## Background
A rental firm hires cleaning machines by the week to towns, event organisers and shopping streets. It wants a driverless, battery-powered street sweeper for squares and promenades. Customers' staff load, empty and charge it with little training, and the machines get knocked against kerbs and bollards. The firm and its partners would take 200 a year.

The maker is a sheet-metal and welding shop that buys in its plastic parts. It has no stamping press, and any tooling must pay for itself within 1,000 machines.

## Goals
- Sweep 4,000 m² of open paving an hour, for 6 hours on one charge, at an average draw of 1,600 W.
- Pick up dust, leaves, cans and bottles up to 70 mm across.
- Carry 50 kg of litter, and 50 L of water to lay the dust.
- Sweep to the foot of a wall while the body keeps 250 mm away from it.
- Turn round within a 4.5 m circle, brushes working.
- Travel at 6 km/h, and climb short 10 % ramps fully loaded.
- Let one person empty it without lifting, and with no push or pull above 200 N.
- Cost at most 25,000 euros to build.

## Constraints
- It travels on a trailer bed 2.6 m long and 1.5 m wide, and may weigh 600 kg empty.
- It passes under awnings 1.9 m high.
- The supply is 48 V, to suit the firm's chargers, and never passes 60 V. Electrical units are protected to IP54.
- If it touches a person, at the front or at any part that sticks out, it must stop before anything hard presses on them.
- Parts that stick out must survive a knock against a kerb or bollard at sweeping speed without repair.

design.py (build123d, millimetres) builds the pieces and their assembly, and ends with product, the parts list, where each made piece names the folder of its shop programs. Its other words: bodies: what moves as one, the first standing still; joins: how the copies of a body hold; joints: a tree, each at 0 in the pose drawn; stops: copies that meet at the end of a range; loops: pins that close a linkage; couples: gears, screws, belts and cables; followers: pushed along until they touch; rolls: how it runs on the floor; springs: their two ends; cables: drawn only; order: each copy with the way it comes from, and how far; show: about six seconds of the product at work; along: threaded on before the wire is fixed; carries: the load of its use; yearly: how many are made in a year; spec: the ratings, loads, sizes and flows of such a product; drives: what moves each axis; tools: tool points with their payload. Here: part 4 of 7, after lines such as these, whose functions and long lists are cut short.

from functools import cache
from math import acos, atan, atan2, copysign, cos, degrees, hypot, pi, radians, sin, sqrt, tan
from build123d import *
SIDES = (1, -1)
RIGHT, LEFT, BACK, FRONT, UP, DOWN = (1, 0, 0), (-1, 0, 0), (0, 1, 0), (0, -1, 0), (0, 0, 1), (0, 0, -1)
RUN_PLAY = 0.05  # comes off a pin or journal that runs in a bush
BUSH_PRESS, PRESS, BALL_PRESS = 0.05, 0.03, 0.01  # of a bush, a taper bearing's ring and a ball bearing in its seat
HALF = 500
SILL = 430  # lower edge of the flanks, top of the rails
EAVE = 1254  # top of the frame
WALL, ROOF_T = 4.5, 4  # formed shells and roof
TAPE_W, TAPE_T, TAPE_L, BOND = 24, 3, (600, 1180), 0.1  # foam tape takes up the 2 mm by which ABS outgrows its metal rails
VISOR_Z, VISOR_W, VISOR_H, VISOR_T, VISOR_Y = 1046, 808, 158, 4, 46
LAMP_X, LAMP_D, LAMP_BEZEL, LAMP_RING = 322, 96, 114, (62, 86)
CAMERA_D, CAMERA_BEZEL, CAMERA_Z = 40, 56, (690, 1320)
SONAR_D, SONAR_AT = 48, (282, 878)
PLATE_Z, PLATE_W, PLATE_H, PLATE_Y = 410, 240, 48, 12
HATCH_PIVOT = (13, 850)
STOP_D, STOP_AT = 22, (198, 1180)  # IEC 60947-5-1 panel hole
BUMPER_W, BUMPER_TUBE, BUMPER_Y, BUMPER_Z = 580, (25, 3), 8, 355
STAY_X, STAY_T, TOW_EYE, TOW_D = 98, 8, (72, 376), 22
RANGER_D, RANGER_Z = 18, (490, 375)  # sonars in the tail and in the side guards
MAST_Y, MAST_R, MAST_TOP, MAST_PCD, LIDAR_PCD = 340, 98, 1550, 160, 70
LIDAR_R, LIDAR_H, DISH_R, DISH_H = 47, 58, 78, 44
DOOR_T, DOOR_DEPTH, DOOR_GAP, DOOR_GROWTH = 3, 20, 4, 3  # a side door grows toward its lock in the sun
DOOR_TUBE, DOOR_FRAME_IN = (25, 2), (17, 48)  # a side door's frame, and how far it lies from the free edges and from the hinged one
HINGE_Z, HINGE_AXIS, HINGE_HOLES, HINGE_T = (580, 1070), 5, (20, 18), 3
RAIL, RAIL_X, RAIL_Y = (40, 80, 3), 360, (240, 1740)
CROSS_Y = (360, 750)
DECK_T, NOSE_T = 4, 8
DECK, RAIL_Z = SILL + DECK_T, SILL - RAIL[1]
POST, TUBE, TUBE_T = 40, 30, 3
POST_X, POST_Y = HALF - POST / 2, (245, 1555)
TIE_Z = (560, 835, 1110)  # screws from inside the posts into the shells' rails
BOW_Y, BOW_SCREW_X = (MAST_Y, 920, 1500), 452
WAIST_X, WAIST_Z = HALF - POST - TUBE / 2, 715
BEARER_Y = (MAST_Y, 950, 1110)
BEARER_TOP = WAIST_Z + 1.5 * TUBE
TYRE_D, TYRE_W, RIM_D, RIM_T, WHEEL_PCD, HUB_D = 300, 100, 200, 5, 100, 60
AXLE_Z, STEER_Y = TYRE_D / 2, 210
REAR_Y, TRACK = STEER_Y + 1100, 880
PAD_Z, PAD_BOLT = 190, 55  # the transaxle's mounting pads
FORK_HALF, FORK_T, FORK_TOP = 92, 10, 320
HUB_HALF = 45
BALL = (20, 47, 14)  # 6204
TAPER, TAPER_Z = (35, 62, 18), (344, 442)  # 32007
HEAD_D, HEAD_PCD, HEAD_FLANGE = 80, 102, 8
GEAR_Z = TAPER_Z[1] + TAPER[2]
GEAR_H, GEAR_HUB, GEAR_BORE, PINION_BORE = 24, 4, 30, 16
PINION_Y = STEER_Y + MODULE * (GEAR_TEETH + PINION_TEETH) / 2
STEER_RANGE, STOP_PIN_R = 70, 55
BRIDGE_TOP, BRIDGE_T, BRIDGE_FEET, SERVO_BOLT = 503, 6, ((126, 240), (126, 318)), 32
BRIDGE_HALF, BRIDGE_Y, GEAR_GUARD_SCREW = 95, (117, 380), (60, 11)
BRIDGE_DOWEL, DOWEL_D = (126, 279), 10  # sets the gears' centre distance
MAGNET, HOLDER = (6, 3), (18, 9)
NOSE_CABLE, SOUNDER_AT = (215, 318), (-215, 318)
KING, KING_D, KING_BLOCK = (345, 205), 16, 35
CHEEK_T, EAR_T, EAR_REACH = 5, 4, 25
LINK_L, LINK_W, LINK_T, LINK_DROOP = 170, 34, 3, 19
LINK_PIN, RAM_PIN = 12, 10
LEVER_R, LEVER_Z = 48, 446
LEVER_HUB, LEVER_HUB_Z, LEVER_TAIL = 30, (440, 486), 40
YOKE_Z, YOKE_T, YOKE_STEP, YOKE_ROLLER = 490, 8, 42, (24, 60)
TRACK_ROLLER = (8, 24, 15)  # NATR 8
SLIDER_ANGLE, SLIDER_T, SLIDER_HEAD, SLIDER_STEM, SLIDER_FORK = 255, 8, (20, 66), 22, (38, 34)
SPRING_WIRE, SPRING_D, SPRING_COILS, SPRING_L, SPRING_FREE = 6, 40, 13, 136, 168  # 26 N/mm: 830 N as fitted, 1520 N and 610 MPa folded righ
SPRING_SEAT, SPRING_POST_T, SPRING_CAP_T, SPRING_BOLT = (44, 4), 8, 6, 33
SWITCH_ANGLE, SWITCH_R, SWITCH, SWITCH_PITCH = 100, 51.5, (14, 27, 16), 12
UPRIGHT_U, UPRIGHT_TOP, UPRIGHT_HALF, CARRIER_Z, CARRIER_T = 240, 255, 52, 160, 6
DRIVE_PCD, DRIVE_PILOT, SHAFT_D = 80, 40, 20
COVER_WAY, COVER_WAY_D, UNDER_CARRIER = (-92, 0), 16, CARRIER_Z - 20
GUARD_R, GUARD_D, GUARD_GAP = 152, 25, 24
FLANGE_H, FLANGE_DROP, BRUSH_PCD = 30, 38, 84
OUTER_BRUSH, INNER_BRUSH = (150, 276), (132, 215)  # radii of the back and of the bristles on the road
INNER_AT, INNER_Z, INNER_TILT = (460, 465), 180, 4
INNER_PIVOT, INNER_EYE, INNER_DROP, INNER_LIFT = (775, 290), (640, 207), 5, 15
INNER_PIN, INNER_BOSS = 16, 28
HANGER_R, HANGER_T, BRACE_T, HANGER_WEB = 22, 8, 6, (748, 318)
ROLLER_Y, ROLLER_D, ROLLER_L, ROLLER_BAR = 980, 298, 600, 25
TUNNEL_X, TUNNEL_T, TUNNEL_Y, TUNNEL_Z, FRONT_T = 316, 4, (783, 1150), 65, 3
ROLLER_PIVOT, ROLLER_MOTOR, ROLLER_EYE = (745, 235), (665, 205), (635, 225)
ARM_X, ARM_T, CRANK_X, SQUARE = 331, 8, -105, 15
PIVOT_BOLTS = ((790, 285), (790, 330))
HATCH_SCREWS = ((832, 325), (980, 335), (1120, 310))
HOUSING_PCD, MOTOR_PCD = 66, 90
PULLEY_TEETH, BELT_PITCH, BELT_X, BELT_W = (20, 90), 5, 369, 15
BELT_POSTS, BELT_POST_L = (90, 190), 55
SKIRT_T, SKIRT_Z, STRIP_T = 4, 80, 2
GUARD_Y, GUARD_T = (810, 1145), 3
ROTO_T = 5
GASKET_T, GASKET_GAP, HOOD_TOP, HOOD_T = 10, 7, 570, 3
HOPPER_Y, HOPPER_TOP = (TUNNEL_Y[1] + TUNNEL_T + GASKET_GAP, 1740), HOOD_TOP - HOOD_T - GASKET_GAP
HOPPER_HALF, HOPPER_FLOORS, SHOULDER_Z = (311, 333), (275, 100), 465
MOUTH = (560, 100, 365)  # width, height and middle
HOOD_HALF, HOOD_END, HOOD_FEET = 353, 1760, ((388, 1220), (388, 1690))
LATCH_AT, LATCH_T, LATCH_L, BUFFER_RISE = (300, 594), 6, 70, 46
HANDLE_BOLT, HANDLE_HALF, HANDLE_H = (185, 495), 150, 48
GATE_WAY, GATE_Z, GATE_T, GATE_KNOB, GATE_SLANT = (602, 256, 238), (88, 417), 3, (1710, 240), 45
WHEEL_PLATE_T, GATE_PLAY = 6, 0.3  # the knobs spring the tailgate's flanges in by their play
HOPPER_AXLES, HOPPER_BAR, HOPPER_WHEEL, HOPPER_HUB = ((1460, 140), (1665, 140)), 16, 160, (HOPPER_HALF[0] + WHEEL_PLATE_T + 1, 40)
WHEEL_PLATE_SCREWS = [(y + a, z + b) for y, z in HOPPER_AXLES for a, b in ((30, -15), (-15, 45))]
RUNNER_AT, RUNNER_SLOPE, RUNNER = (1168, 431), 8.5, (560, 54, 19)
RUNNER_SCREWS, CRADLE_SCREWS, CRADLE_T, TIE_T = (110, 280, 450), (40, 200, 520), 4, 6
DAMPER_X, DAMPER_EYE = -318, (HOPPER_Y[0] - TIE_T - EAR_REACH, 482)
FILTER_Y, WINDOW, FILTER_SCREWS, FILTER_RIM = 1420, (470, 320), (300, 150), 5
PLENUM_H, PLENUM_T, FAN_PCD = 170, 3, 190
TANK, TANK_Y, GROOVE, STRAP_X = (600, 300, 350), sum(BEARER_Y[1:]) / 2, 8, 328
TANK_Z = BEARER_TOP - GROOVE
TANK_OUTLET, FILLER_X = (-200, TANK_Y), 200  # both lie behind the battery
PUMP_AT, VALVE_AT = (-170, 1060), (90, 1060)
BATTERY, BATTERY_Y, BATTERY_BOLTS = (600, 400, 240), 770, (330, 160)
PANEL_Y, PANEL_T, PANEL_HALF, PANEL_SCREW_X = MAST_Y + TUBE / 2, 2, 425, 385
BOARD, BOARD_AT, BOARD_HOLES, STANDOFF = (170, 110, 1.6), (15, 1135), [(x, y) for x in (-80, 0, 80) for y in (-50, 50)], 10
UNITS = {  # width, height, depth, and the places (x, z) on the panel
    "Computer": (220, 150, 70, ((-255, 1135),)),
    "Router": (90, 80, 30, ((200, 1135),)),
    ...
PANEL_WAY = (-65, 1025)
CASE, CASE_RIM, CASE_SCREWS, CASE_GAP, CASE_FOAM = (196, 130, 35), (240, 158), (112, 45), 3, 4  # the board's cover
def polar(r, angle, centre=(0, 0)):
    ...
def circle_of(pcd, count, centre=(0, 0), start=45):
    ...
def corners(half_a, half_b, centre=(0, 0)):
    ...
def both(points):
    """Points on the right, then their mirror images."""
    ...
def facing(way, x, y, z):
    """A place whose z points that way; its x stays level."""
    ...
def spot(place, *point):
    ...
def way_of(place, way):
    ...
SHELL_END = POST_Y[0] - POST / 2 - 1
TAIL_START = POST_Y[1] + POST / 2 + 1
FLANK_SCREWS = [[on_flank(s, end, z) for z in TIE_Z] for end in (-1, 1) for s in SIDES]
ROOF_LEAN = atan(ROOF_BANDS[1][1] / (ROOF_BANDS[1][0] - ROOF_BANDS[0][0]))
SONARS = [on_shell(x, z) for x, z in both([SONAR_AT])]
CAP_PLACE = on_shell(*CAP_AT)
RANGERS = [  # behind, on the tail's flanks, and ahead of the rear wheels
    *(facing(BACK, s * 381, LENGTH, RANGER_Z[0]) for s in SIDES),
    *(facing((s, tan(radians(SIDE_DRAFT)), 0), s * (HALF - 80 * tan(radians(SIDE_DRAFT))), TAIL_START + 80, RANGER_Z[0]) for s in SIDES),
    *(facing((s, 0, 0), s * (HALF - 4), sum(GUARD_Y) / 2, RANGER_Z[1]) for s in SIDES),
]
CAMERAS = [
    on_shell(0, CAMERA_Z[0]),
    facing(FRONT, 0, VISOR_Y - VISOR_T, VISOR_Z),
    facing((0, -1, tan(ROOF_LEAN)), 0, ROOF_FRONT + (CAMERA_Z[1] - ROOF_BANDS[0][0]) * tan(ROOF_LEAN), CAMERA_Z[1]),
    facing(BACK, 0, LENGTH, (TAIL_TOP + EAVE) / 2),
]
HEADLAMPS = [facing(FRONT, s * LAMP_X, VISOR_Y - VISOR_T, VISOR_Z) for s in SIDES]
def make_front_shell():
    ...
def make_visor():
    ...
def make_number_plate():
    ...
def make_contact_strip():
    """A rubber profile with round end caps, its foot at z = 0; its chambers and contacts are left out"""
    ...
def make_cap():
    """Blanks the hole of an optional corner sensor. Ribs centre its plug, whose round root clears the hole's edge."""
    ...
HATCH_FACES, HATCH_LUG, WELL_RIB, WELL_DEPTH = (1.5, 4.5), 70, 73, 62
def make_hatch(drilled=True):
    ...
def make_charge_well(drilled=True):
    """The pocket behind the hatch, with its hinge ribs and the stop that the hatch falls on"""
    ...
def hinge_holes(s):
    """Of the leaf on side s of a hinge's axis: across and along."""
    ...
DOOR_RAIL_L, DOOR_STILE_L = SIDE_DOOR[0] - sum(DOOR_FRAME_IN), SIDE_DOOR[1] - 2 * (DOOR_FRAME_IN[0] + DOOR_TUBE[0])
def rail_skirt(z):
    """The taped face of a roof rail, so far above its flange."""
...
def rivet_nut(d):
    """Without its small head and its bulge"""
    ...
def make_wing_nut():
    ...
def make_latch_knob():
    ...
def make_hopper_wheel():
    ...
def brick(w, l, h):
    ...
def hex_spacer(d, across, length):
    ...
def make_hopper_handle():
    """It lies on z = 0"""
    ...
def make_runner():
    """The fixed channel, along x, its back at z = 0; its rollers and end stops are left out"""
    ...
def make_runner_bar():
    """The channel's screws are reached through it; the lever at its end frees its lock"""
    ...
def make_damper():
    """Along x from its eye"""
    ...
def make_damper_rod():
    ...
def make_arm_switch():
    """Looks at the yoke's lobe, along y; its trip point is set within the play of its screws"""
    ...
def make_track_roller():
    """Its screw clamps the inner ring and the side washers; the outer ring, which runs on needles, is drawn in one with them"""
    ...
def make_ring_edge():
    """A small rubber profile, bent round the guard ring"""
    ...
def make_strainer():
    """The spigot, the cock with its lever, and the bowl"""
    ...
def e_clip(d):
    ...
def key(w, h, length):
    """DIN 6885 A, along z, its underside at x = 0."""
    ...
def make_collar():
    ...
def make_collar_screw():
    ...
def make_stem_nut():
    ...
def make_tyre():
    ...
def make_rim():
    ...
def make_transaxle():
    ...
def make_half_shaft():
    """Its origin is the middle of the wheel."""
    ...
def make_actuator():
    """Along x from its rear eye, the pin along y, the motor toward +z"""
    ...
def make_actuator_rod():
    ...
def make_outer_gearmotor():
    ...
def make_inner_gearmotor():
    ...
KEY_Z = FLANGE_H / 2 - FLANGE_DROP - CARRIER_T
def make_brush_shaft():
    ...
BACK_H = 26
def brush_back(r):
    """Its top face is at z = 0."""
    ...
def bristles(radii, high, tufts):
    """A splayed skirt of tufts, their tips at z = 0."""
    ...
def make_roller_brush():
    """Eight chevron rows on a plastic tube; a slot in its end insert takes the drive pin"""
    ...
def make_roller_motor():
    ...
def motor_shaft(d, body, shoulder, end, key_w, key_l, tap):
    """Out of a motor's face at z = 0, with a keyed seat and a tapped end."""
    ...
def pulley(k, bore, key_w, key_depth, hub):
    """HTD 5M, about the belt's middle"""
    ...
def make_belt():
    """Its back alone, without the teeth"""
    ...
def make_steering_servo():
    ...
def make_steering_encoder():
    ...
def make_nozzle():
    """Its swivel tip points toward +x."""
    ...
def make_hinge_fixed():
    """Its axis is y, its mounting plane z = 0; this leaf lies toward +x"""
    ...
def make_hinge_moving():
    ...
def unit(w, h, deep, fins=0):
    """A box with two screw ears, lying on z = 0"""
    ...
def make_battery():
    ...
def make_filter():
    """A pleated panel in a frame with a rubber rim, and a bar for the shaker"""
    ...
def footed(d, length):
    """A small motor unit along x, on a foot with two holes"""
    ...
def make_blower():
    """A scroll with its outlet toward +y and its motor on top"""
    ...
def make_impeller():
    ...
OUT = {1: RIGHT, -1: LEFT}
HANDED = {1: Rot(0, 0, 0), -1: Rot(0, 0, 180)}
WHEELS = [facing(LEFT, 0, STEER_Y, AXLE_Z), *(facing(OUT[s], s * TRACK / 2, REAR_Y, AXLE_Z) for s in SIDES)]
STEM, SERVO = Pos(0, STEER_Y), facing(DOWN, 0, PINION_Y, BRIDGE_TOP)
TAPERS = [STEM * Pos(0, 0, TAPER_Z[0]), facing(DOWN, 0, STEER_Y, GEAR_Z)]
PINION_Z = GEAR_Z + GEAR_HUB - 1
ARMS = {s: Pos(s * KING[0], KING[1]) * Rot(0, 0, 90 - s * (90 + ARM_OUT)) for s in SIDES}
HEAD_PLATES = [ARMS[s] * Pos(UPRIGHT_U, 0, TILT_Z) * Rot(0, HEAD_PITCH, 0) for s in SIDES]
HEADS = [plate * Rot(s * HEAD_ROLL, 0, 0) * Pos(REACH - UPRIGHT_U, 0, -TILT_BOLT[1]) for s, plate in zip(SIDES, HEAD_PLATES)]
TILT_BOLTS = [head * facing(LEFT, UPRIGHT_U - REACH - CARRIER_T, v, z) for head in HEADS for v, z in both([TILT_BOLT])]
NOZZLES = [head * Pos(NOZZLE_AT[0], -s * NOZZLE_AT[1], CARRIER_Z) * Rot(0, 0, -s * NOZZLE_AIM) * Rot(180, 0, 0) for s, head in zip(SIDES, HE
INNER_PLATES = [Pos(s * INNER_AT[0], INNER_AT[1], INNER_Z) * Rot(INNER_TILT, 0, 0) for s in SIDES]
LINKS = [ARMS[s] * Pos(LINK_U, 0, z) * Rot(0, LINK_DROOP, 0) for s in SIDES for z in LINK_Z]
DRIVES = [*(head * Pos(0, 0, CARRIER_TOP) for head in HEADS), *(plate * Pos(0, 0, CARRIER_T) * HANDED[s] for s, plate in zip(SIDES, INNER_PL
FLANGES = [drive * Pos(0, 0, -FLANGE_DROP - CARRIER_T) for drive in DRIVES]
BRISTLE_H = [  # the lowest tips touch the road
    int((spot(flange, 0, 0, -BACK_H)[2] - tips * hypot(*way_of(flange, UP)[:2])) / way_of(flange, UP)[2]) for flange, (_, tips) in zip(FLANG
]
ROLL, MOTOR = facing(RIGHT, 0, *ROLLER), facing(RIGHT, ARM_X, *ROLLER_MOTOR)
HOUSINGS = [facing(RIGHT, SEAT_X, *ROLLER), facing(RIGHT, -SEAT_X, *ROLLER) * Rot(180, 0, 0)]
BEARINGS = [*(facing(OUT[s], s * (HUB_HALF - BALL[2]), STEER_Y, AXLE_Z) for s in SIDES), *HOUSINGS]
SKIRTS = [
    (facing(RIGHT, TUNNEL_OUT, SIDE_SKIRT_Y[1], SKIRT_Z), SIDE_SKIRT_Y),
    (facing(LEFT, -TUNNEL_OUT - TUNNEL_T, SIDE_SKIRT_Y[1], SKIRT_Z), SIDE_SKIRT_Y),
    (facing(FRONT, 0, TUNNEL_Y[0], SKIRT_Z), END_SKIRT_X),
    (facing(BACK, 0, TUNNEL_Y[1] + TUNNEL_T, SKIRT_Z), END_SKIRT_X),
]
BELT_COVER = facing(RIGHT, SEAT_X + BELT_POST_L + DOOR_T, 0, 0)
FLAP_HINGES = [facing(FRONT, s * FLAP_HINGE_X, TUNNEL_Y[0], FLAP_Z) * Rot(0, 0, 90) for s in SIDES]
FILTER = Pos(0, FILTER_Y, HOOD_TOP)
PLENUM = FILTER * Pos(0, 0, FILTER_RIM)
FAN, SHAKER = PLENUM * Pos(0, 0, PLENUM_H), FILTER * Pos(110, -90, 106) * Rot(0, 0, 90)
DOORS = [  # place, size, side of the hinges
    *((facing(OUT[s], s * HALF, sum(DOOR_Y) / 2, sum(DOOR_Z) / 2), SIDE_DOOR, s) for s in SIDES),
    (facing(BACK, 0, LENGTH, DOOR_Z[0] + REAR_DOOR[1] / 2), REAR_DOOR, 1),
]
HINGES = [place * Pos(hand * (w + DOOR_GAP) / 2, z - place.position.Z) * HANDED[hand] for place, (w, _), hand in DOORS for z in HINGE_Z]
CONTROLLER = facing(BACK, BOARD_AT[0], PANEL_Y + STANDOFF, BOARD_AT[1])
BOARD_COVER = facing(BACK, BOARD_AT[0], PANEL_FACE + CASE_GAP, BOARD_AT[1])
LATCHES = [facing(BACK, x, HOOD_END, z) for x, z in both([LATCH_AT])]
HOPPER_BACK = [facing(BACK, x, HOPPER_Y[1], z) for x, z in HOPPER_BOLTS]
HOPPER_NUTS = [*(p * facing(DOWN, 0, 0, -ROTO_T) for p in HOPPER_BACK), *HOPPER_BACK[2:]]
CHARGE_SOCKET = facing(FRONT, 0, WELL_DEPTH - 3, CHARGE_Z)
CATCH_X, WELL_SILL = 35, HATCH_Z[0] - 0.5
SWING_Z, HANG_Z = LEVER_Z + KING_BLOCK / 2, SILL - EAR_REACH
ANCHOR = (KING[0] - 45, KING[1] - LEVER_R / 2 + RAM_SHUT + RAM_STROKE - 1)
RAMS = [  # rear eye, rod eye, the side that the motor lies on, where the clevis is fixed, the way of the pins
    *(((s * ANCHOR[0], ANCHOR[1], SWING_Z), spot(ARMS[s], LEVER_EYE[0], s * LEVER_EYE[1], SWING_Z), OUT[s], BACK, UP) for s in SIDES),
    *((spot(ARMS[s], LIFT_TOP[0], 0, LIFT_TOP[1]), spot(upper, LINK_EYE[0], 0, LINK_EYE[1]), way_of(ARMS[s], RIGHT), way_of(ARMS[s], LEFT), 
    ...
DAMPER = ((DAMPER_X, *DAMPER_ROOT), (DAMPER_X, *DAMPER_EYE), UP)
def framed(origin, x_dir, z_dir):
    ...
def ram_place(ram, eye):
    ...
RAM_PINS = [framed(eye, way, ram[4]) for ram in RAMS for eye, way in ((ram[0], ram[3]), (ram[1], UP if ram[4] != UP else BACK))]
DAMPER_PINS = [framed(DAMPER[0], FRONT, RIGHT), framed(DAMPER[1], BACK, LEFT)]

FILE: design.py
LINK_PINS = [framed(spot(link, u, 0, 0), UP, way_of(link, (0, -s, 0))) for s, pair in zip(SIDES, (LINKS[:2], LINKS[2:])) for u in (0, LINK_L) for link in pair]
INNER_PINS = [framed((s * INNER_AT[0], *INNER_PIVOT), UP, OUT[s]) for s in SIDES]
KING_PINS = [framed((s * KING[0], KING[1], KING_TOP - PINS["King"][1] / 2), BACK, UP) for s in SIDES]
LEVERS, YOKES = ({s: ARMS[s] * Pos(0, 0, z) * Rot(90 - 90 * s, 0, 0) for s in SIDES} for z in (SWING_Z, YOKE_Z + YOKE_T / 2))  # about their middle planes; the left ones lie upside down
HUBS = [ARMS[s] * HANDED[s] for s in SIDES]
HUB_SCREWS = [hub * facing(BACK, 0, (KING_D - RUN_PLAY) / 2 + 8, sum(LEVER_HUB_Z) / 2) for hub in HUBS]
TRACK_ROLLERS = [ARMS[s] * Pos(u, s * v, YOKE_Z + YOKE_T) for s in SIDES for u, v in YOKE_ROLLERS]
SLIDERS = [ARMS[s] * Pos(0, 0, SLIDER_Z) * Rot(0, 0, s * SLIDER_ANGLE) for s in SIDES]
SPRINGS = [slider * facing(RIGHT, SPRING_END - SPRING_L, 0, 0) for slider in SLIDERS]
SWITCHES = [ARMS[s] * Rot(0, 0, s * SWITCH_ANGLE - 90) * Pos(0, SWITCH_R, LEVER_Z + KING_BLOCK) for s in SIDES]
WHEEL_PLATE_TIES = [facing(OUT[-s], s * (HOPPER_HALF[0] - ROTO_T), *at) for s in SIDES for at in WHEEL_PLATE_SCREWS]
GATE_OUT = (0, *polar(1, GATE_SLANT))
RUNNER_WAY = (0, *polar(1, -RUNNER_SLOPE))
RUNNERS = [framed((s * (RAIL_X - RAIL[0] / 2), *RUNNER_AT), RUNNER_WAY, OUT[-s]) for s in SIDES]
SHELL_RAILS = [Pos(0, y, TIE_Z[1]) * turn for y, turns in ((SHELL_END + 1, (Rot(0, 0, 0), Rot(0, 180, 0))), (TAIL_START - 1, (Rot(180, 0, 0), Rot(0, 0, 180)))) for turn in turns]
ROOF_RAILS = [Pos(0, BOW_Y[1], EAVE) * HANDED[s] for s in SIDES]
DOOR_FRAME_Z = -DOOR_T - TAPE_T - 2 * BOND - DOOR_TUBE[0] / 2
DOOR_FRAMES = [place * Pos(hand * (DOOR_FRAME_IN[0] - DOOR_FRAME_IN[1]) / 2, 0, DOOR_FRAME_Z) for place, _, hand in DOORS[:2]]
DOOR_RAILS = [frame * Pos(0, s * (DOOR_STILE_L + DOOR_TUBE[0]) / 2) * Rot(0, 0, 90) for frame in DOOR_FRAMES for s in SIDES]
DOOR_STILES = [frame * Pos(s * (DOOR_RAIL_L - DOOR_TUBE[0]) / 2, 0) for frame in DOOR_FRAMES for s in SIDES]
SHORT_TAPES = [p * Pos(0, 0, DOOR_TUBE[0] / 2 + BOND) for p in DOOR_STILES]
LONG_TAPES = [*(rail * Pos(rail_skirt(23) + BOND, 0, 23) * Rot(0, 90 - degrees(ROOF_LEAN), 0) for rail in ROOF_RAILS), *(p * Pos(0, 0, DOOR_TUBE[0] / 2 + BOND) for p in DOOR_RAILS)]


def head_of(place, kind):
    return place * Pos(0, 0, PINS[kind][1] / 2)


def clip_of(place, kind):
    d, grip, _ = PINS[kind]
    return place * Pos(0, 0, -grip / 2 - E_CLIP[d][2])


def on(place, spots, z=0, way=UP):
    """Places of screws at spots of a place's own plane, their heads toward its +z or -z."""
    return [place * facing(way, a, b, z) for a, b in spots]


def lot(places, part):
    return [place * part for place in places]


HERE = Location()
EARS = (KING_BLOCK / 2 - EAR_T, -KING_BLOCK / 2)  # of a pair of plates about an actuator's eye
WASHER_T = 1.6  # ISO 7093 for M6, ISO 7089 for M8
SHELL_TIES = [[facing(way, s * POST_X, y - way[1] * POST / 2, z) for z in TIE_Z] for way, y in zip((BACK, FRONT), POST_Y) for s in SIDES]
ROOF_TIES = [on(HERE, [(s * BOW_SCREW_X, y) for y in BOW_Y], EAVE, DOWN) for s in SIDES]
FLANK_TIES = [p for places in FLANK_SCREWS for p in places]
MAST_TIES = [facing(FRONT, s * MAST_FOOT_X, MAST_Y - TUBE / 2, TOP_TUBE_Z) for s in SIDES]
BRUSH_BOLTS = [p for flange in FLANGES for p in on(flange, circle_of(BRUSH_PCD, 3, start=60), -8, DOWN)]
RIVET_NUTS = [  # thread, the sheet or tube that they sit in, and their places on its face
    (4, "Panel-1", [facing(BACK, x, PANEL_FACE, z) for x, z in UNIT_SCREWS]),
    *((5, post, [p for hinge in pair for p in on(hinge, hinge_holes(1))]) for post, pair in (("Right rear post-1", HINGES[:2]), ("Left rear post-1", HINGES[2:4]))),
    *((5, wall, on(place, [(a - spots[1], 0) for a in spots])) for wall, (place, spots) in zip(("Drive wall-1", "Roller door-1", "Flap-1", "Bulkhead-1"), SKIRTS)),
    (5, "Deck-1", on(HERE, WATER_SCREWS, DECK)),
    (6, "Deck-1", on(HERE, both(HOOD_FEET), DECK)),
    (6, "Deck-1", on(HERE, both(GUARD_SCREWS), SILL, DOWN)),
    (6, "Idle wall-1", [facing(LEFT, -TUNNEL_OUT, *at) for at in HATCH_SCREWS]),
    *((6, tube, [facing(BACK, x, PANEL_Y, z) for x, z in PANEL_SCREWS[k::2]]) for k, tube in enumerate(("Bearer-1", "Roof bow-1"))),
    *((6, f"Bearer-{k}", on(HERE, both([(STRAP_X, y)]), BEARER_TOP)) for k, y in enumerate(BEARER_Y[1:], 2)),
    *((6, f"Shell rail-{k}", places) for k, places in enumerate(SHELL_TIES, 1)),
    *((6, f"Shell rail-{k}", [p * Pos(0, 0, -WALL) for p in places]) for k, places in enumerate(FLANK_SCREWS, 1)),
    *((6, f"Roof rail-{k}", places) for k, places in enumerate(ROOF_TIES, 1)),
    *((6, f"Rail-{k}", on(runner, [(x, 0) for x in RUNNER_SCREWS])) for k, runner in enumerate(RUNNERS, 1)),
    (6, "Roof bow-1", MAST_TIES),
    (8, "Deck-1", on(HERE, BATTERY_SCREWS, DECK)),
]


def behind(places, walls, high=4):
    """Places of the nuts that hold lamps and sensors from inside."""
    return [p * Pos(0, 0, -wall - high) for p, wall in zip(places, walls)]


def rivet_places(d):
    return [p for thread, _, places in RIVET_NUTS if thread == d for p in places]


if __name__ == "__main__":
    camera_body = lathed((0, -38), (CAMERA_D / 2, -38), (CAMERA_D / 2, 0), (CAMERA_BEZEL / 2, 0), (CAMERA_BEZEL / 2 - 2, 4), (11, 7), (10, 5), (0, 5))
    ring_in, ring_out = (d / 2 for d in LAMP_RING)
    headlamp = lathed((0, -55), (35, -55), (LAMP_D / 2 + 0.15, -25), (LAMP_D / 2 + 0.15, 0), (LAMP_BEZEL / 2, 0), (LAMP_BEZEL / 2 - 2, 4), (ring_out + 3, 4), (ring_out + 1, 1), (0, 1))
    dish = lathed((0, 0), (LIDAR_R + 2, 0), (DISH_R, 20, 3), (DISH_R - 2, 28, 4), (DISH_R - 20, DISH_H, 12), (0, DISH_H))
    stop_button = lathed((0, -36), (STOP_D / 2, -36), (STOP_D / 2, 0), (15, 0), (15, 12), (9, 14), (9, 20), (21, 20, 2), (20, 34, 7), (0, 36))
    assembly = Compound(children=[
        *lot([Pos(s * RAIL_X, 0, SILL - RAIL[1] / 2) for s in SIDES], make_rail()),  # Rail
        *lot([Pos(0, y, SILL - RAIL[1] / 2) for y in CROSS_Y], make_cross_member()),  # Cross member
        *lot([Pos(0, y) * HANDED[s] for y in POST_Y for s in SIDES], make_outrigger()),  # Outrigger
        *lot([Pos(0, 0, z) for z in (RAIL_Z - NOSE_T, SILL)], make_nose_plate()),  # Nose plate
        *lot([Pos(*NOSE_CABLE, z) for z in (RAIL_Z, NOSE_TOP)], grommet(30, NOSE_T)),  # Nose grommet
        *lot([Pos(s * STAY_X, 0) for s in SIDES], make_bumper_stay()),  # Bumper stay
        Pos(0, BUMPER_Y + BUMPER_TUBE[0] / 2, BUMPER_Z + BUMPER_TUBE[0] / 2) * make_bumper(),  # Bumper-1
        *lot([Pos(s * RAIL_X, REAR_Y) for s in SIDES], make_axle_leg()),  # Axle leg
        *lot([Pos(s * RAIL_X, REAR_Y, PAD_Z) for s in SIDES], make_axle_foot()),  # Axle foot
        Pos(0, 0, SILL) * make_deck(),  # Deck-1
        *lot(on(HERE, both([SIDE_WAY]), DECK), grommet(44, DECK_T)),  # Deck grommet
        *lot(on(HERE, LOOM_WAYS, DECK), grommet(24, DECK_T)),  # Loom grommet
        Pos(TUNNEL_X, 0) * make_drive_wall(),  # Drive wall-1
        Pos(-TUNNEL_OUT, 0) * make_idle_wall(),  # Idle wall-1
        HERE * make_tunnel_front(),  # Tunnel front-1
        Pos(0, TUNNEL_Y[1]) * make_bulkhead(),  # Bulkhead-1
        *lot([Pos(s * INNER_AT[0] + x, 0) for s in SIDES for x in (KING_BLOCK / 2, -KING_BLOCK / 2 - HANGER_T)], make_hanger()),  # Hanger
        *lot([Pos(s * INNER_AT[0], HANGER_WEB[0]) for s in SIDES], make_hanger_web()),  # Hanger web
        *lot([Pos(0, INNER_PIVOT[0] + HANGER_R + BRACE_T / 2) * HANDED[s] for s in SIDES], make_hanger_brace()),  # Hanger brace
        *lot([facing(FRONT, s * SIDE_WAY[0], INNER_PIVOT[0] + HANGER_R, BRACE_WAY_Z) for s in SIDES], grommet(44, BRACE_T)),  # Brace grommet
        *lot([Pos(x, 0) for x in EARS], make_flap_hanger()),  # Flap hanger
        *lot([facing(BACK, s * ANCHOR[0], ANCHOR[1] + EAR_REACH, DECK) for s in SIDES], make_anchor()),  # Anchor
        facing(FRONT, DAMPER_X, DAMPER_ROOT[0] - EAR_REACH, DECK) * make_damper_post(),  # Damper post-1
        *lot(RAM_PINS[:-2:2] + DAMPER_PINS, make_clevis()),  # Clevis
        *lot([Pos(s * POST_X, POST_Y[0]) for s in SIDES], make_front_post()),  # Front post
        Pos(POST_X, POST_Y[1]) * make_right_rear_post(),  # Right rear post-1
        Pos(-POST_X, POST_Y[1]) * HANDED[-1] * make_left_rear_post(),  # Left rear post-1
        *lot([Pos(s * WAIST_X, 0, WAIST_Z) for s in SIDES], make_waist_rail()),  # Waist rail
        *lot([Pos(0, y, WAIST_Z + TUBE) for y in BEARER_Y], make_bearer()),  # Bearer
        *lot([Pos(s * (HALF - TUBE / 2), 0, TOP_TUBE_Z) for s in SIDES], make_top_rail()),  # Top rail
        *lot([Pos(0, y, TOP_TUBE_Z) for y in BOW_Y], make_roof_bow()),  # Roof bow
        Pos(0, MAST_Y) * make_mast_post(),  # Mast post-1
        Pos(0, MAST_Y, MAST_PLATE_Z) * make_mast_plate(),  # Mast plate-1
        facing(FRONT, 0, MAST_Y - TUBE / 2, TOP_TUBE_Z) * make_mast_foot(),  # Mast foot-1
        *lot([p * Pos(0, 0, MAST_FOOT_T) for p in MAST_TIES], cap_screw(6, 16)),  # Mast foot screw
        *lot(rivet_places(4), rivet_nut(4)),  # Panel rivet nut
        *lot(rivet_places(5), rivet_nut(5)),  # Small rivet nut
        *lot(rivet_places(6), rivet_nut(6)),  # Rivet nut
        *lot(rivet_places(8), rivet_nut(8)),  # Battery rivet nut
        *lot([Pos(0, sum(GUARD_Y) / 2) * HANDED[s] for s in SIDES], make_side_guard()),  # Side guard
        *lot(on(HERE, both(GUARD_SCREWS), SILL - GUARD_T, DOWN), button_screw(6, 16)),  # Guard screw
        Pos(0, REAR_Y, AXLE_Z) * make_transaxle(),  # Transaxle-1
        *lot(WHEELS[1:], make_half_shaft()),  # Half shaft
        *lot(on(HERE, corners(RAIL_X, PAD_BOLT, (0, REAR_Y)), PAD_Z - 12, DOWN), hex_bolt(10, 25)),  # Axle bolt
        *lot(WHEELS, make_tyre()),  # Tyre
        *lot(WHEELS, make_rim()),  # Rim
        *lot([p for wheel in WHEELS for p in on(wheel, circle_of(WHEEL_PCD, 4), RIM_T / 2)], hex_bolt(10, 20)),  # Wheel bolt
        STEM * make_steering_head(),  # Steering head-1
        *lot(on(STEM, circle_of(HEAD_PCD, 4), HEAD_Z, DOWN), cap_screw(8, 16)),  # Head screw
        *lot(TAPERS, lathed((26.1, 4), (TAPER[1] / 2, 4), (TAPER[1] / 2, TAPER[2]), (22.8, TAPER[2]))),  # Bearing cup
        *lot(TAPERS, lathed((TAPER[0] / 2, 0), (27, 0), (23, 17), (TAPER[0] / 2, 17))),  # Bearing cone
        STEM * Pos(0, 0, HEAD_Z + 2) * ring(40, TAPER[1], 7),  # Stem seal-1
        STEM * make_fork_crown(),  # Fork crown-1
        *lot([STEM * HANDED[s] for s in SIDES], make_fork_leg()),  # Fork leg
        STEM * make_stem(),  # Stem-1
        STEM * Pos(GEAR_BORE / 2 - 4, 0, GEAR_KEY_Z) * key(8, 7, GEAR_KEY_L),  # Gear key-1
        STEM * Pos(0, 0, GEAR_Z) * make_steering_gear(),  # Steering gear-1
        STEM * Pos(0, STOP_PIN_R, BRIDGE_TOP - 36) * ring(0, 10, 35),  # Stop pin-1
        STEM * Pos(0, 0, GEAR_Z + GEAR_H) * make_stem_nut(),  # Stem nut-1
        STEM * Pos(0, 0, STEM_TOP - HOLDER[1]) * make_magnet_holder(),  # Magnet holder-1
        STEM * Pos(0, 0, STEM_TOP - MAGNET[1]) * ring(0, *MAGNET),  # Encoder magnet-1
        *lot(on(HERE, both([BRIDGE_DOWEL]), SILL - 2), lathed((0, 0), (4, 0), (DOWEL_D / 2, 1), (DOWEL_D / 2, 19), (4, 20), (0, 20))),  # Bridge dowel
        HERE * make_steering_bridge(),  # Steering bridge-1
        *lot(on(HERE, both(BRIDGE_FEET), NOSE_TOP + BRIDGE_T), cap_screw(8, 16)),  # Bridge screw
        *lot([Pos(0, y, BRIDGE_TOP) * HANDED[s] for y, s in zip(BRIDGE_Y, SIDES)], make_gear_guard()),  # Gear guard
        *lot(on(HERE, GEAR_GUARD_SCREWS, BRIDGE_TOP + 2), button_screw(5, 8)),  # Gear guard screw
        Pos(0, PINION_Y, BRIDGE_TOP) * make_steering_servo(),  # Steering servo-1
        *lot(on(HERE, SERVO_SCREWS, BRIDGE_TOP + 10), cap_screw(6, 16)),  # Servo screw
        SERVO * motor_shaft(PINION_BORE, 20, BRIDGE_TOP - PINION_Z - GEAR_H, BRIDGE_TOP - PINION_Z, 5, 18, 6),  # Servo shaft-1
        Pos(0, PINION_Y, PINION_Z) * make_pinion(),  # Pinion-1
        *lot([Pos(PINION_BORE / 2 - 3, PINION_Y, PINION_Z + GEAR_H / 2), MOTOR * Pos(4, 0, BELT_X - ARM_X)], key(5, 5, 18)),  # Motor key
        *lot(MOTOR_ENDS := [facing(DOWN, 0, PINION_Y, PINION_Z), facing(RIGHT, PULLEY_END, *ROLLER_MOTOR)], ring(6.6, 22, 2)),  # Motor washer
        *lot([end * Pos(0, 0, 2) for end in MOTOR_ENDS], cap_screw(6, 16)),  # Motor end screw
        STEM * Pos(0, 0, BRIDGE_TOP) * make_steering_encoder(),  # Steering encoder-1
        *lot(on(STEM, both([(28, 0)]), BRIDGE_TOP + 3), cap_screw(4, 8)),  # Encoder screw
        WHEELS[0] * make_front_hub(),  # Front hub-1
        WHEELS[0] * make_front_axle(),  # Front axle-1
        *lot([facing(OUT[s], s * HUB_HALF, STEER_Y, AXLE_Z) for s in SIDES], make_axle_spacer()),  # Axle spacer
        WHEELS[0] * Pos(0, 0, BALL[2] - HUB_HALF) * make_bearing_spacer(),  # Bearing spacer-1
        facing(RIGHT, HUB_HALF + 1.5, STEER_Y, AXLE_Z) * ring(28.1, 72, 20),  # Wheel sensor-1
        facing(RIGHT, HUB_HALF - 10, STEER_Y, AXLE_Z) * ring(HUB_D, 72, 10),  # Pole ring-1
        *lot([facing(OUT[s], s * (FORK_HALF + FORK_T), STEER_Y, AXLE_Z) for s in SIDES], hex_bolt(10, 25)),  # Fork bolt
        *lot(BEARINGS, bearing_ring(True)),  # Bearing inner
        *lot(BEARINGS, bearing_ring(False)),  # Bearing outer
        facing(DOWN, *SOUNDER_AT, RAIL_Z - NOSE_T) * lathed((0, -14), (6, -14), (6, 0), (32, 0), (32, 28, 4), (24, 28), (8, 14), (0, 14)),  # Sounder-1
        *lot(NOZZLES, make_nozzle()),  # Nozzle
        *lot([ram_place(ram, 0) for ram in RAMS], make_actuator()),  # Actuator
        *lot([ram_place(ram, 1) for ram in RAMS], make_actuator_rod()),  # Actuator rod
        *lot([head_of(p, "Actuator") for p in RAM_PINS + DAMPER_PINS], make_actuator_pin()),  # Actuator pin
        *lot([clip_of(p, "Actuator") for p in RAM_PINS + DAMPER_PINS], e_clip(RAM_PIN)),  # Actuator clip

        *lot([head_of(p, "Link") for p in LINK_PINS], make_link_pin()),  # Link pin
        *lot([clip_of(p, "Link") for p in LINK_PINS], e_clip(LINK_PIN)),  # Link clip
        *lot(LINK_PINS, make_link_bush()),  # Link bush
        *lot([head_of(p, "Inner") for p in INNER_PINS], make_inner_pin()),  # Inner pin
        *lot([clip_of(p, "Inner") for p in INNER_PINS], e_clip(INNER_PIN)),  # Inner clip
        *lot(INNER_PINS, make_inner_bush()),  # Inner bush
        *lot([head_of(p, "King") for p in KING_PINS], make_king_pin()),  # King pin
        *lot([clip_of(p, "King") for p in KING_PINS], e_clip(KING_D)),  # King clip
        *lot(ARMS.values(), make_king_block()),  # King block
        *lot([ARMS[s] * facing(way, 0, 0, z) for s in SIDES for way, z in zip((DOWN, UP), KING_Z)], flanged_bush(KING_D, KING_D + 4 + BUSH_PRESS, 18, 24)),  # King bush
        *lot([ARMS[s] * Pos(0, v) for s in SIDES for v in (KING_BLOCK / 2, -WIDE / 2)], make_swing_cheek()),  # Swing cheek
        *lot([LEVERS[s] * Pos(0, 0, z) for s in SIDES for z in EARS[::-s]], make_swing_lever()),  # Swing lever
        *lot(HUBS, make_lever_hub()),  # Lever hub
        *lot(HUB_SCREWS, make_collar_screw()),  # Hub screw
        *lot([ARMS[s] * facing(way, 0, 0, z) for s in SIDES for way, z in ((DOWN, RAIL_Z - NOSE_T), (UP, NOSE_TOP))], flanged_bush(KING_D, KING_D + 4 + BUSH_PRESS, NOSE_T, 24)),  # Nose bush
        *lot(YOKES.values(), make_yoke()),  # Yoke
        *lot([ARMS[s] * Pos(0, 0, YOKE_Z + YOKE_T) for s in SIDES], flanged_bush(KING_D, KING_D + 4 + BUSH_PRESS, YOKE_T, 24)),  # Yoke bush
        *lot(TRACK_ROLLERS, make_track_roller()),  # Track roller
        *lot([p * Pos(0, 0, TRACK_ROLLER[2]) for p in TRACK_ROLLERS], cap_screw(8, 25)),  # Yoke screw
        *lot(SLIDERS, make_slider()),  # Slider
        *lot([p * Pos(SLIDER_NECK, 0) for p in SLIDERS], make_spring_seat()),  # Spring seat
        *lot(SPRINGS, make_arm_spring()),  # Arm spring
        *lot([p * Pos(SPRING_END, 0) for p in SLIDERS], make_spring_post()),  # Spring post
        *lot([p * Pos(SPRING_END, 0) for p in SLIDERS], make_spring_cap()),  # Spring cap
        *lot([p for spring in SPRINGS for p in on(spring, both([(SPRING_BOLT, 0)]), SPRING_L + SPRING_CAP_T)], hex_bolt(8, 50)),  # Draw screw
        *lot(SWITCHES, make_arm_switch()),  # Arm switch
        *lot([p for switch in SWITCHES for p in on(switch, SWITCH_HOLES, SWITCH[2])], cap_screw(4, 20)),  # Switch screw
        *lot(LINKS[::2], make_upper_link()),  # Upper link
        *lot(LINKS[1::2], make_link()),  # Link
        *lot([ARMS[s] * Pos(0, v) for s in SIDES for v in (KING_BLOCK / 2, -WIDE / 2)], make_head_cheek()),  # Head cheek
        *lot(HEAD_PLATES, make_head_plate()),  # Head plate
        *lot(TILT_BOLTS, ring(8.4, 16, WASHER_T)),  # Tilt washer
        *lot([p * Pos(0, 0, WASHER_T) for p in TILT_BOLTS], hex_bolt(8, 16)),  # Tilt bolt
        *lot(HEADS, make_carrier()),  # Carrier
        *lot([drive * Pos(0, 0, GUARD_D / 2) * Rot(0, 0, a) for drive in DRIVES[:2] for a in (0, GUARD_GAP - 180)], make_guard_bow()),  # Guard bow
        *lot([drive * Pos(0, 0, GUARD_D / 2) for drive in DRIVES[:2]], make_ring_edge()),  # Ring edge
        *lot(DRIVES[:2], make_outer_gearmotor()),  # Outer gearmotor
        *lot(DRIVES[:2], make_drive_cover()),  # Drive cover
        *lot([drive * Pos(*COVER_WAY) for drive in DRIVES[:2]], grommet(COVER_WAY_D, CARRIER_T)),  # Cover grommet
        *lot([p for drive in DRIVES[:2] for p in on(drive, COVER_SCREWS, 3)], button_screw(5, 8)),  # Cover screw
        *lot(INNER_PLATES, make_inner_plate()),  # Inner plate
        *lot([Pos(s * INNER_AT[0] + x, 0) for s in SIDES for x in (LINK_W / 2 - EAR_T, -LINK_W / 2)], make_inner_cheek()),  # Inner cheek
        *lot([Pos(s * INNER_AT[0], 0) for s in SIDES], make_upper_web()),  # Upper web
        *lot([Pos(s * INNER_AT[0], 0) for s in SIDES], make_lower_web()),  # Lower web
        *lot(INNER_PINS, make_inner_boss()),  # Inner boss
        *lot(DRIVES[2:], make_inner_gearmotor()),  # Inner gearmotor
        *lot([p for drive in DRIVES for p in on(drive, circle_of(DRIVE_PCD, 4), -CARRIER_T, DOWN)], cap_screw(6, 16)),  # Drive screw
        *lot(DRIVES[:2], make_brush_shaft()),  # Outer shaft
        *lot(DRIVES[2:], make_brush_shaft()),  # Inner shaft
        *lot([drive * Pos(SHAFT_D / 2 - 3.5, 0, KEY_Z) for drive in DRIVES] + [ROLL * Pos(SHAFT_D / 2 - 3.5, 0, ROLLER_KEY_X)], key(6, 6, 20)),  # Key
        *lot(FLANGES, make_brush_flange()),  # Brush flange
        *lot(SHAFT_ENDS := [*(p * Rot(180, 0, 0) for p in FLANGES), facing(RIGHT, PULLEY_END, *ROLLER), facing(LEFT, -SEAT_X - BALL[2], *ROLLER), *(facing(OUT[s], s * SEAT_X, *ROLLER_PIVOT) for s in SIDES)], ring(9, 28, 3)),  # End washer
        *lot([end * Pos(0, 0, 3) for end in SHAFT_ENDS], hex_bolt(8, 16)),  # End bolt
        *lot(FLANGES[:2], brush_back(OUTER_BRUSH[0])),  # Outer brush back
        *lot([p * Pos(0, 0, -BACK_H - BRISTLE_H[0]) for p in FLANGES[:2]], bristles(OUTER_BRUSH, BRISTLE_H[0], 90)),  # Outer bristles
        *lot(FLANGES[2:], brush_back(INNER_BRUSH[0])),  # Inner brush back
        *lot([p * Pos(0, 0, -BACK_H - BRISTLE_H[1]) for p in FLANGES[2:]], bristles(INNER_BRUSH, BRISTLE_H[1], 64)),  # Inner bristles
        *lot(BRUSH_BOLTS, ring(8.4, 16, WASHER_T)),  # Brush washer
        *lot([p * Pos(0, 0, WASHER_T) for p in BRUSH_BOLTS], hex_bolt(8, 20)),  # Brush bolt
        facing(RIGHT, 0, *ROLLER_PIVOT) * make_cross_shaft(),  # Cross shaft-1
        *lot([Pos(CRANK_X + x, 0) for x in EARS], make_crank()),  # Crank
        *lot([Pos(x, 0) for x in (TUNNEL_OUT, -TUNNEL_OUT - ARM_T)], make_pivot_plate()),  # Pivot plate
        *lot([facing(OUT[-s], s * TUNNEL_OUT, *ROLLER_PIVOT) for s in SIDES], flanged_bush(SHAFT_D, SHAFT_D + 4 + BUSH_PRESS, ARM_T, 28)),  # Pivot bush
        *lot([facing(OUT[s], s * (TUNNEL_OUT + ARM_T), *bolt) for s in SIDES for bolt in PIVOT_BOLTS], hex_bolt(8, 20)),  # Pivot bolt
        *lot([facing(OUT[-s], s * TUNNEL_X, *bolt) for s in SIDES for bolt in PIVOT_BOLTS], nut(8, 13, 6.8)),  # Pivot nut
        Pos(ARM_X, 0) * make_drive_arm(),  # Drive arm-1
        Pos(-SEAT_X, 0) * make_idle_arm(),  # Idle arm-1
        *lot(HOUSINGS, make_bearing_housing()),  # Bearing housing
        *lot([p for housing in HOUSINGS for p in on(housing, circle_of(HOUSING_PCD, 3, start=0), 5)], cap_screw(6, 12)),  # Housing screw
        ROLL * make_roller_shaft(),  # Roller shaft-1
        ROLL * Pos(-25, 0, DRIVE_PIN_X) * Rot(0, 90, 0) * ring(0, 8, 50),  # Drive pin-1
        ROLL * make_roller_brush(),  # Roller brush-1
        ROLL * Pos(0, 0, -ROLLER_L / 2 - 16) * make_collar(),  # Collar-1
        ROLL * facing(RIGHT, ROLLER_BAR / 2 + 8, 0, -ROLLER_L / 2 - 8) * make_collar_screw(),  # Collar screw-1
        MOTOR * make_roller_motor(),  # Roller motor-1
        MOTOR * motor_shaft(14, 18, 2 * BELT_X - PULLEY_END - ARM_X, PULLEY_END - ARM_X, 5, 18, 6),  # Roller motor shaft-1
        *lot(on(MOTOR, circle_of(MOTOR_PCD, 4), ARM_T), hex_bolt(8, 20)),  # Motor bolt
        MOTOR * Pos(0, 0, BELT_X - ARM_X) * pulley(0, 14, 5, 2.3, BELT_X - PULLEY_END),  # Motor pulley-1
        ROLL * Pos(0, 0, BELT_X) * pulley(1, SHAFT_D, 6, 2.8, SEAT_X + BALL[2] - BELT_X),  # Roller pulley-1
        Pos(BELT_X, 0) * make_belt(),  # Belt-1
        *lot([facing(RIGHT, SEAT_X, *at) for at in BELT_COVER_SCREWS], hex_spacer(6, 10, BELT_POST_L)),  # Cover post
        BELT_COVER * make_belt_cover(),  # Belt cover-1
        *lot(on(BELT_COVER, BELT_COVER_SCREWS, WASHER_T), button_screw(6, 12)),  # Belt cover screw
        Pos(-TUNNEL_OUT - TUNNEL_T, 0) * make_roller_door(),  # Roller door-1
        *lot([facing(LEFT, -TUNNEL_OUT - TUNNEL_T, *at) for at in HATCH_SCREWS], button_screw(6, 16)),  # Roller door screw
        *lot([place for place, _ in SKIRTS[:2]], make_side_skirt()),  # Side skirt
        *lot([place for place, _ in SKIRTS[2:]], make_end_skirt()),  # End skirt
        *lot([place * Pos(0, 0, SKIRT_T) for place, _ in SKIRTS[:2]], make_side_strip()),  # Side strip
        *lot([place * Pos(0, 0, SKIRT_T) for place, _ in SKIRTS[2:]], make_end_strip()),  # End strip
        *lot([place * Pos(a - spots[1], 0, SKIRT_T + STRIP_T) for place, spots in SKIRTS for a in spots], button_screw(5, 16)),  # Skirt screw
        HERE * make_flap(),  # Flap-1
        *lot([Pos(x, 0) for x in EARS], make_flap_ear()),  # Flap ear
        *lot(FLAP_HINGES, make_hinge_fixed()),  # Flap hinge
        *lot(FLAP_HINGES, make_hinge_moving()),  # Flap hinge leaf
        *lot([p for s in SIDES for hinge in FLAP_HINGES for p in on(hinge, hinge_holes(s), HINGE_T)], button_screw(5, 8)),  # Flap screw
        *lot(RUNNERS, make_runner()),  # Runner
        *lot(RUNNERS, make_runner_bar()),  # Runner bar
        *lot([p for runner in RUNNERS for p in on(runner, [(x, 0) for x in RUNNER_SCREWS], 3)], button_screw(6, 16)),  # Runner screw
        *lot([Pos(x, 0) for x in (CRADLE_X - CRADLE_T, -CRADLE_X)], make_cradle_cheek()),  # Cradle cheek
        HERE * make_cradle_tie(),  # Cradle tie-1
        *lot([p for runner in RUNNERS for p in on(runner, [(x, 0) for x in CRADLE_SCREWS], RUNNER[2] + CRADLE_T)], button_screw(6, 12)),  # Cradle screw
        ram_place(DAMPER, 0) * make_damper(),  # Damper-1
        ram_place(DAMPER, 1) * make_damper_rod(),  # Damper rod-1
        HERE * make_hopper(),  # Hopper-1
        facing(BACK, 0, HOPPER_Y[1], HANDLE_BOLT[1]) * make_hopper_handle(),  # Hopper handle-1
        *lot([p * Pos(0, 0, 3) for p in HOPPER_BACK[:2]], hex_bolt(8, 20)),  # Handle bolt
        *lot([p * Pos(0, 0, HOOD_END - HOPPER_Y[1] - 5.3) for p in HOPPER_BACK[2:]], hex_bolt(8, 35)),  # Latch strike
        *lot(HOPPER_NUTS, ring(8.4, 24, 2)),  # Hopper washer
        *lot([p * Pos(0, 0, 2) for p in HOPPER_NUTS], nut(8, 13, 6.8)),  # Hopper nut
        *lot([Pos(x, 0) for x in (HOPPER_HALF[0], -HOPPER_HALF[0] - WHEEL_PLATE_T)], make_wheel_plate()),  # Wheel plate
        *lot([p * Pos(0, 0, WASHER_T) for p in WHEEL_PLATE_TIES], button_screw(6, 12)),  # Wheel plate screw
        *lot([facing(OUT[s], s * HOPPER_HUB[0], *at) for at in HOPPER_AXLES for s in SIDES], make_hopper_axle()),  # Hopper axle
        *lot([facing(OUT[s], s * HOPPER_HUB[0], *at) for at in HOPPER_AXLES for s in SIDES], make_hopper_wheel()),  # Hopper wheel
        *lot([facing(OUT[s], s * HOPPER_CLIP_X, *at) for at in HOPPER_AXLES for s in SIDES], e_clip(LINK_PIN)),  # Hopper clip
        HERE * make_tailgate(),  # Tailgate-1
        facing(FRONT, 0, HOPPER_Y[1], GATE_WAY[2]) * make_gate_gasket(),  # Gate gasket-1
        facing(BACK, 0, TUNNEL_Y[1] + TUNNEL_T, MOUTH[2]) * make_mouth_gasket(),  # Mouth gasket-1
        facing(DOWN, 0, FILTER_Y, HOOD_TOP - HOOD_T) * make_hood_gasket(),  # Hood gasket-1
        HERE * make_hood(),  # Hood-1
        *lot(on(HERE, both(HOOD_FEET), DECK + HOOD_T), cap_screw(6, 16)),  # Hood screw
        *lot(LATCHES, make_latch_post()),  # Latch post
        *lot(LATCHES, make_hopper_latch()),  # Hopper latch
        *lot([p * Pos(0, 0, LATCH_T) for p in LATCHES] + [facing(OUT[s], s * (GATE_HALF + GATE_T), *GATE_KNOB) for s in SIDES], make_latch_knob()),  # Latch knob
        *lot(on(FILTER, corners(*FILTER_SCREWS), -HOOD_T), lathed((0, 0), (3.05, 0), (3.05, HOOD_T), (3, HOOD_T), (3, 19.4), (2.4, 20), (0, 20))),  # Filter stud
        FILTER * make_filter(),  # Filter-1
        SHAKER * footed(44, 70),  # Shaker-1
        PLENUM * make_plenum(),  # Plenum-1
        *lot(on(PLENUM, corners(*FILTER_SCREWS), PLENUM_T + WASHER_T), make_wing_nut()),  # Filter nut
        FAN * Pos(*SHAKER_WAY) * grommet(12, PLENUM_T),  # Plenum grommet-1
        FAN * make_blower(),  # Blower-1
        FAN * make_impeller(),  # Impeller-1
        *lot(on(FAN, circle_of(FAN_PCD, 4), -PLENUM_T - WASHER_T, DOWN), button_screw(6, 12)),  # Blower screw
        *lot(on(PLENUM, corners(*FILTER_SCREWS), PLENUM_T) + on(FAN, circle_of(FAN_PCD, 4), -PLENUM_T, DOWN) + on(BELT_COVER, BELT_COVER_SCREWS), ring(6.4, 18, WASHER_T)),  # Wide washer
        *lot(FLANK_TIES, ring(6.4, 18, WASHER_T)),  # Flank washer
        *lot(WHEEL_PLATE_TIES, ring(6.4, 18, WASHER_T)),  # Wheel plate washer
        Pos(0, TANK_Y, TANK_Z) * make_tank(),  # Tank-1
        Pos(FILLER_X, TANK_Y, TANK_Z + TANK[2]) * lathed((0, -14), (39, -14), (40.8, -7), (40.8, -ROTO_T - 1), (40, -ROTO_T), (40, 0), (50, 0), (50, 16, 5), (0, 18)),  # Filler cap-1
        facing(DOWN, *TANK_OUTLET, TANK_Z) * grommet(26.4, ROTO_T),  # Tank grommet-1
        Pos(*TANK_OUTLET, TANK_Z - 2) * make_strainer(),  # Strainer-1
        *lot([Pos(0, y, BEARER_TOP) for y in BEARER_Y[1:]], make_tank_strap()),  # Tank strap
        *lot(on(HERE, both([(STRAP_X, y) for y in BEARER_Y[1:]]), BEARER_TOP + 2), cap_screw(6, 16)),  # Strap screw
        Pos(*PUMP_AT, DECK) * footed(70, 170),  # Pump-1
        Pos(*VALVE_AT, DECK) * footed(40, 70),  # Valve-1
        *lot(on(HERE, WATER_SCREWS, DECK + 3), cap_screw(5, 12)),  # Foot screw
        *lot(on(SHAKER, [(0, s * 48) for s in SIDES], 3), cap_screw(5, 8)),  # Shaker screw
        Pos(0, BATTERY_Y, DECK) * make_battery(),  # Battery-1
        *lot(on(HERE, BATTERY_SCREWS, DECK + 4), cap_screw(8, 20)),  # Battery screw
        Pos(0, PANEL_Y) * make_panel(),  # Panel-1
        *lot([facing(BACK, x, PANEL_FACE, z) for x, z in PANEL_SCREWS], cap_screw(6, 16)),  # Panel screw
        facing(BACK, PANEL_WAY[0], PANEL_FACE, PANEL_WAY[1]) * grommet(44, PANEL_T),  # Panel grommet-1
        *lot((units := {name: [facing(BACK, x, PANEL_FACE, z) for x, z in sizes[3]] for name, sizes in UNITS.items()})["Computer"], unit(*UNITS["Computer"][:3], 16)),  # Computer
        *lot(units["Router"], unit(*UNITS["Router"][:3])),  # Router
        *lot(units["Safety relay"], unit(*UNITS["Safety relay"][:3])),  # Safety relay
        *lot(units["Brush driver"], unit(*UNITS["Brush driver"][:3], 4)),  # Brush driver
        *lot(units["Roller driver"], unit(*UNITS["Roller driver"][:3], 8)),  # Roller driver
        *lot(units["Converter"], unit(*UNITS["Converter"][:3], 6)),  # Converter
        *lot(units["Traction controller"], unit(*UNITS["Traction controller"][:3], 3)),  # Traction controller
        *lot(units["Bus bar"], unit(*UNITS["Bus bar"][:3])),  # Bus bar
        *lot(units["Contactor"], unit(*UNITS["Contactor"][:3])),  # Contactor
        *lot(units["Main fuse"], unit(*UNITS["Main fuse"][:3])),  # Main fuse
        *lot(units["Control fuse"], unit(*UNITS["Control fuse"][:3])),  # Control fuse
        *lot(units["Isolator"], unit(*UNITS["Isolator"][:3])),  # Isolator
        *lot([facing(BACK, x, PANEL_FACE + 3, z) for x, z in UNIT_SCREWS], cap_screw(4, 12)),  # Unit screw
        *lot([facing(BACK, x, PANEL_Y, z) for x, z in BOARD_SCREWS], ring(3, 4.2, STANDOFF)),  # Standoff
        CONTROLLER * make_controller_board(),  # Controller board-1
        *lot([facing(BACK, x, PANEL_Y + STANDOFF + BOARD[2], z) for x, z in BOARD_SCREWS], cap_screw(3, 6)),  # Board screw
        *lot([facing(BACK, x, PANEL_Y, z) for x, z in CASE_POSTS], ring(4, CASE_POST_D, PANEL_T + CASE_GAP)),  # Cover standoff
        BOARD_COVER * make_board_cover(),  # Board cover-1
        BOARD_COVER * Pos(0, 0, -CASE_GAP) * make_cover_gasket(),  # Cover gasket-1
        *lot(on(BOARD_COVER, corners(*CASE_SCREWS), LID_Z - LID_POST), hex_spacer(4, 7, LID_POST)),  # Lid post
        BOARD_COVER * Pos(0, 0, LID_Z - CASE_FOAM) * make_cable_seal(),  # Cable seal-1
        BOARD_COVER * Pos(0, 0, LID_Z) * make_board_lid(),  # Board lid-1
        *lot(on(BOARD_COVER, corners(*CASE_SCREWS), LID_Z + LID_T), cap_screw(4, 8)),  # Board cover screw
        HERE * make_front_shell(),  # Front shell-1
        facing(FRONT, 0, VISOR_Y, VISOR_Z) * make_visor(),  # Visor-1
        facing(FRONT, 0, PLATE_Y, PLATE_Z) * make_number_plate(),  # Number plate-1
        CAP_PLACE * make_cap(),  # Cap-1
        facing(FRONT, 0, BUMPER_Y, BUMPER_Z + BUMPER_TUBE[0] / 2) * make_contact_strip(),  # Contact strip-1
        HERE * make_hatch(),  # Hatch-1
        HERE * make_charge_well(),  # Charge well-1
        *lot([facing(OUT[s], s * (HATCH_LUG - 6), *HATCH_PIVOT) for s in SIDES], ring(0, 4, 40)),  # Hatch pin
        Pos(CATCH_X, 0, WELL_SILL) * Rot(1.5, 0, 0) * Pos(0, HATCH_FACES[1] + 1.4) * brick(40, 14, 14),  # Hatch magnet-1
        Pos(CATCH_X, HATCH_FACES[1], WELL_SILL + 6) * brick(30, 1, 10),  # Hatch strike-1
        CHARGE_SOCKET * lathed((0, -36), (25, -36), (25, 0), (36, 0), (36, 4), (29, 4), (29, 24), (25, 24), (25, 8), (0, 8)),  # Charge socket-1

        *lot(behind([CHARGE_SOCKET], [3], 6), nut(50, 60, 6)),  # Socket nut
        *lot(HEADLAMPS, headlamp),  # Headlamp
        *lot([p * Pos(0, 0, 1) for p in HEADLAMPS], ring(*LAMP_RING, 3)),  # Light ring
        *lot([p * Pos(0, 0, 1) for p in HEADLAMPS], lathed((0, 0), (ring_in - 5, 0), (ring_in - 7, 5, 8), (0, 8))),  # Headlamp lens
        *lot(CAMERAS[:1] + CAMERAS[2:], camera_body),  # Camera
        CAMERAS[1] * camera_body,  # Visor camera-1
        *lot([p * Pos(0, 0, 5) for p in CAMERAS[:1] + CAMERAS[2:]], lens := lathed((0, 0), (9.5, 0), (8, 4, 5), (0, 6))),  # Camera lens
        CAMERAS[1] * Pos(0, 0, 5) * lens,  # Visor lens-1
        *lot(behind(CAMERAS, (WALL + BOND, VISOR_T + WALL, ROOF_T, WALL), 5), nut(CAMERA_D, 46, 5)),  # Camera nut
        *lot(SONARS, lathed((0, -34), (SONAR_D / 2, -34), (SONAR_D / 2, 0), (SONAR_D / 2 + 2, 0), (SONAR_D / 2 + 1, 1.5), (0, 1.5))),  # Sonar
        *lot(behind(SONARS, [WALL + BOND] * 2, 5), nut(SONAR_D, 55, 5)),  # Sonar nut
        *lot(RANGERS, lathed((0, -32), (RANGER_D / 2, -32), (RANGER_D / 2, 0), (13, 0), (12, 2), (0, 2))),  # Side sonar
        *lot(behind(RANGERS, [WALL] * 4 + [GUARD_T] * 2), nut(RANGER_D, 24, 4)),  # Side sonar nut
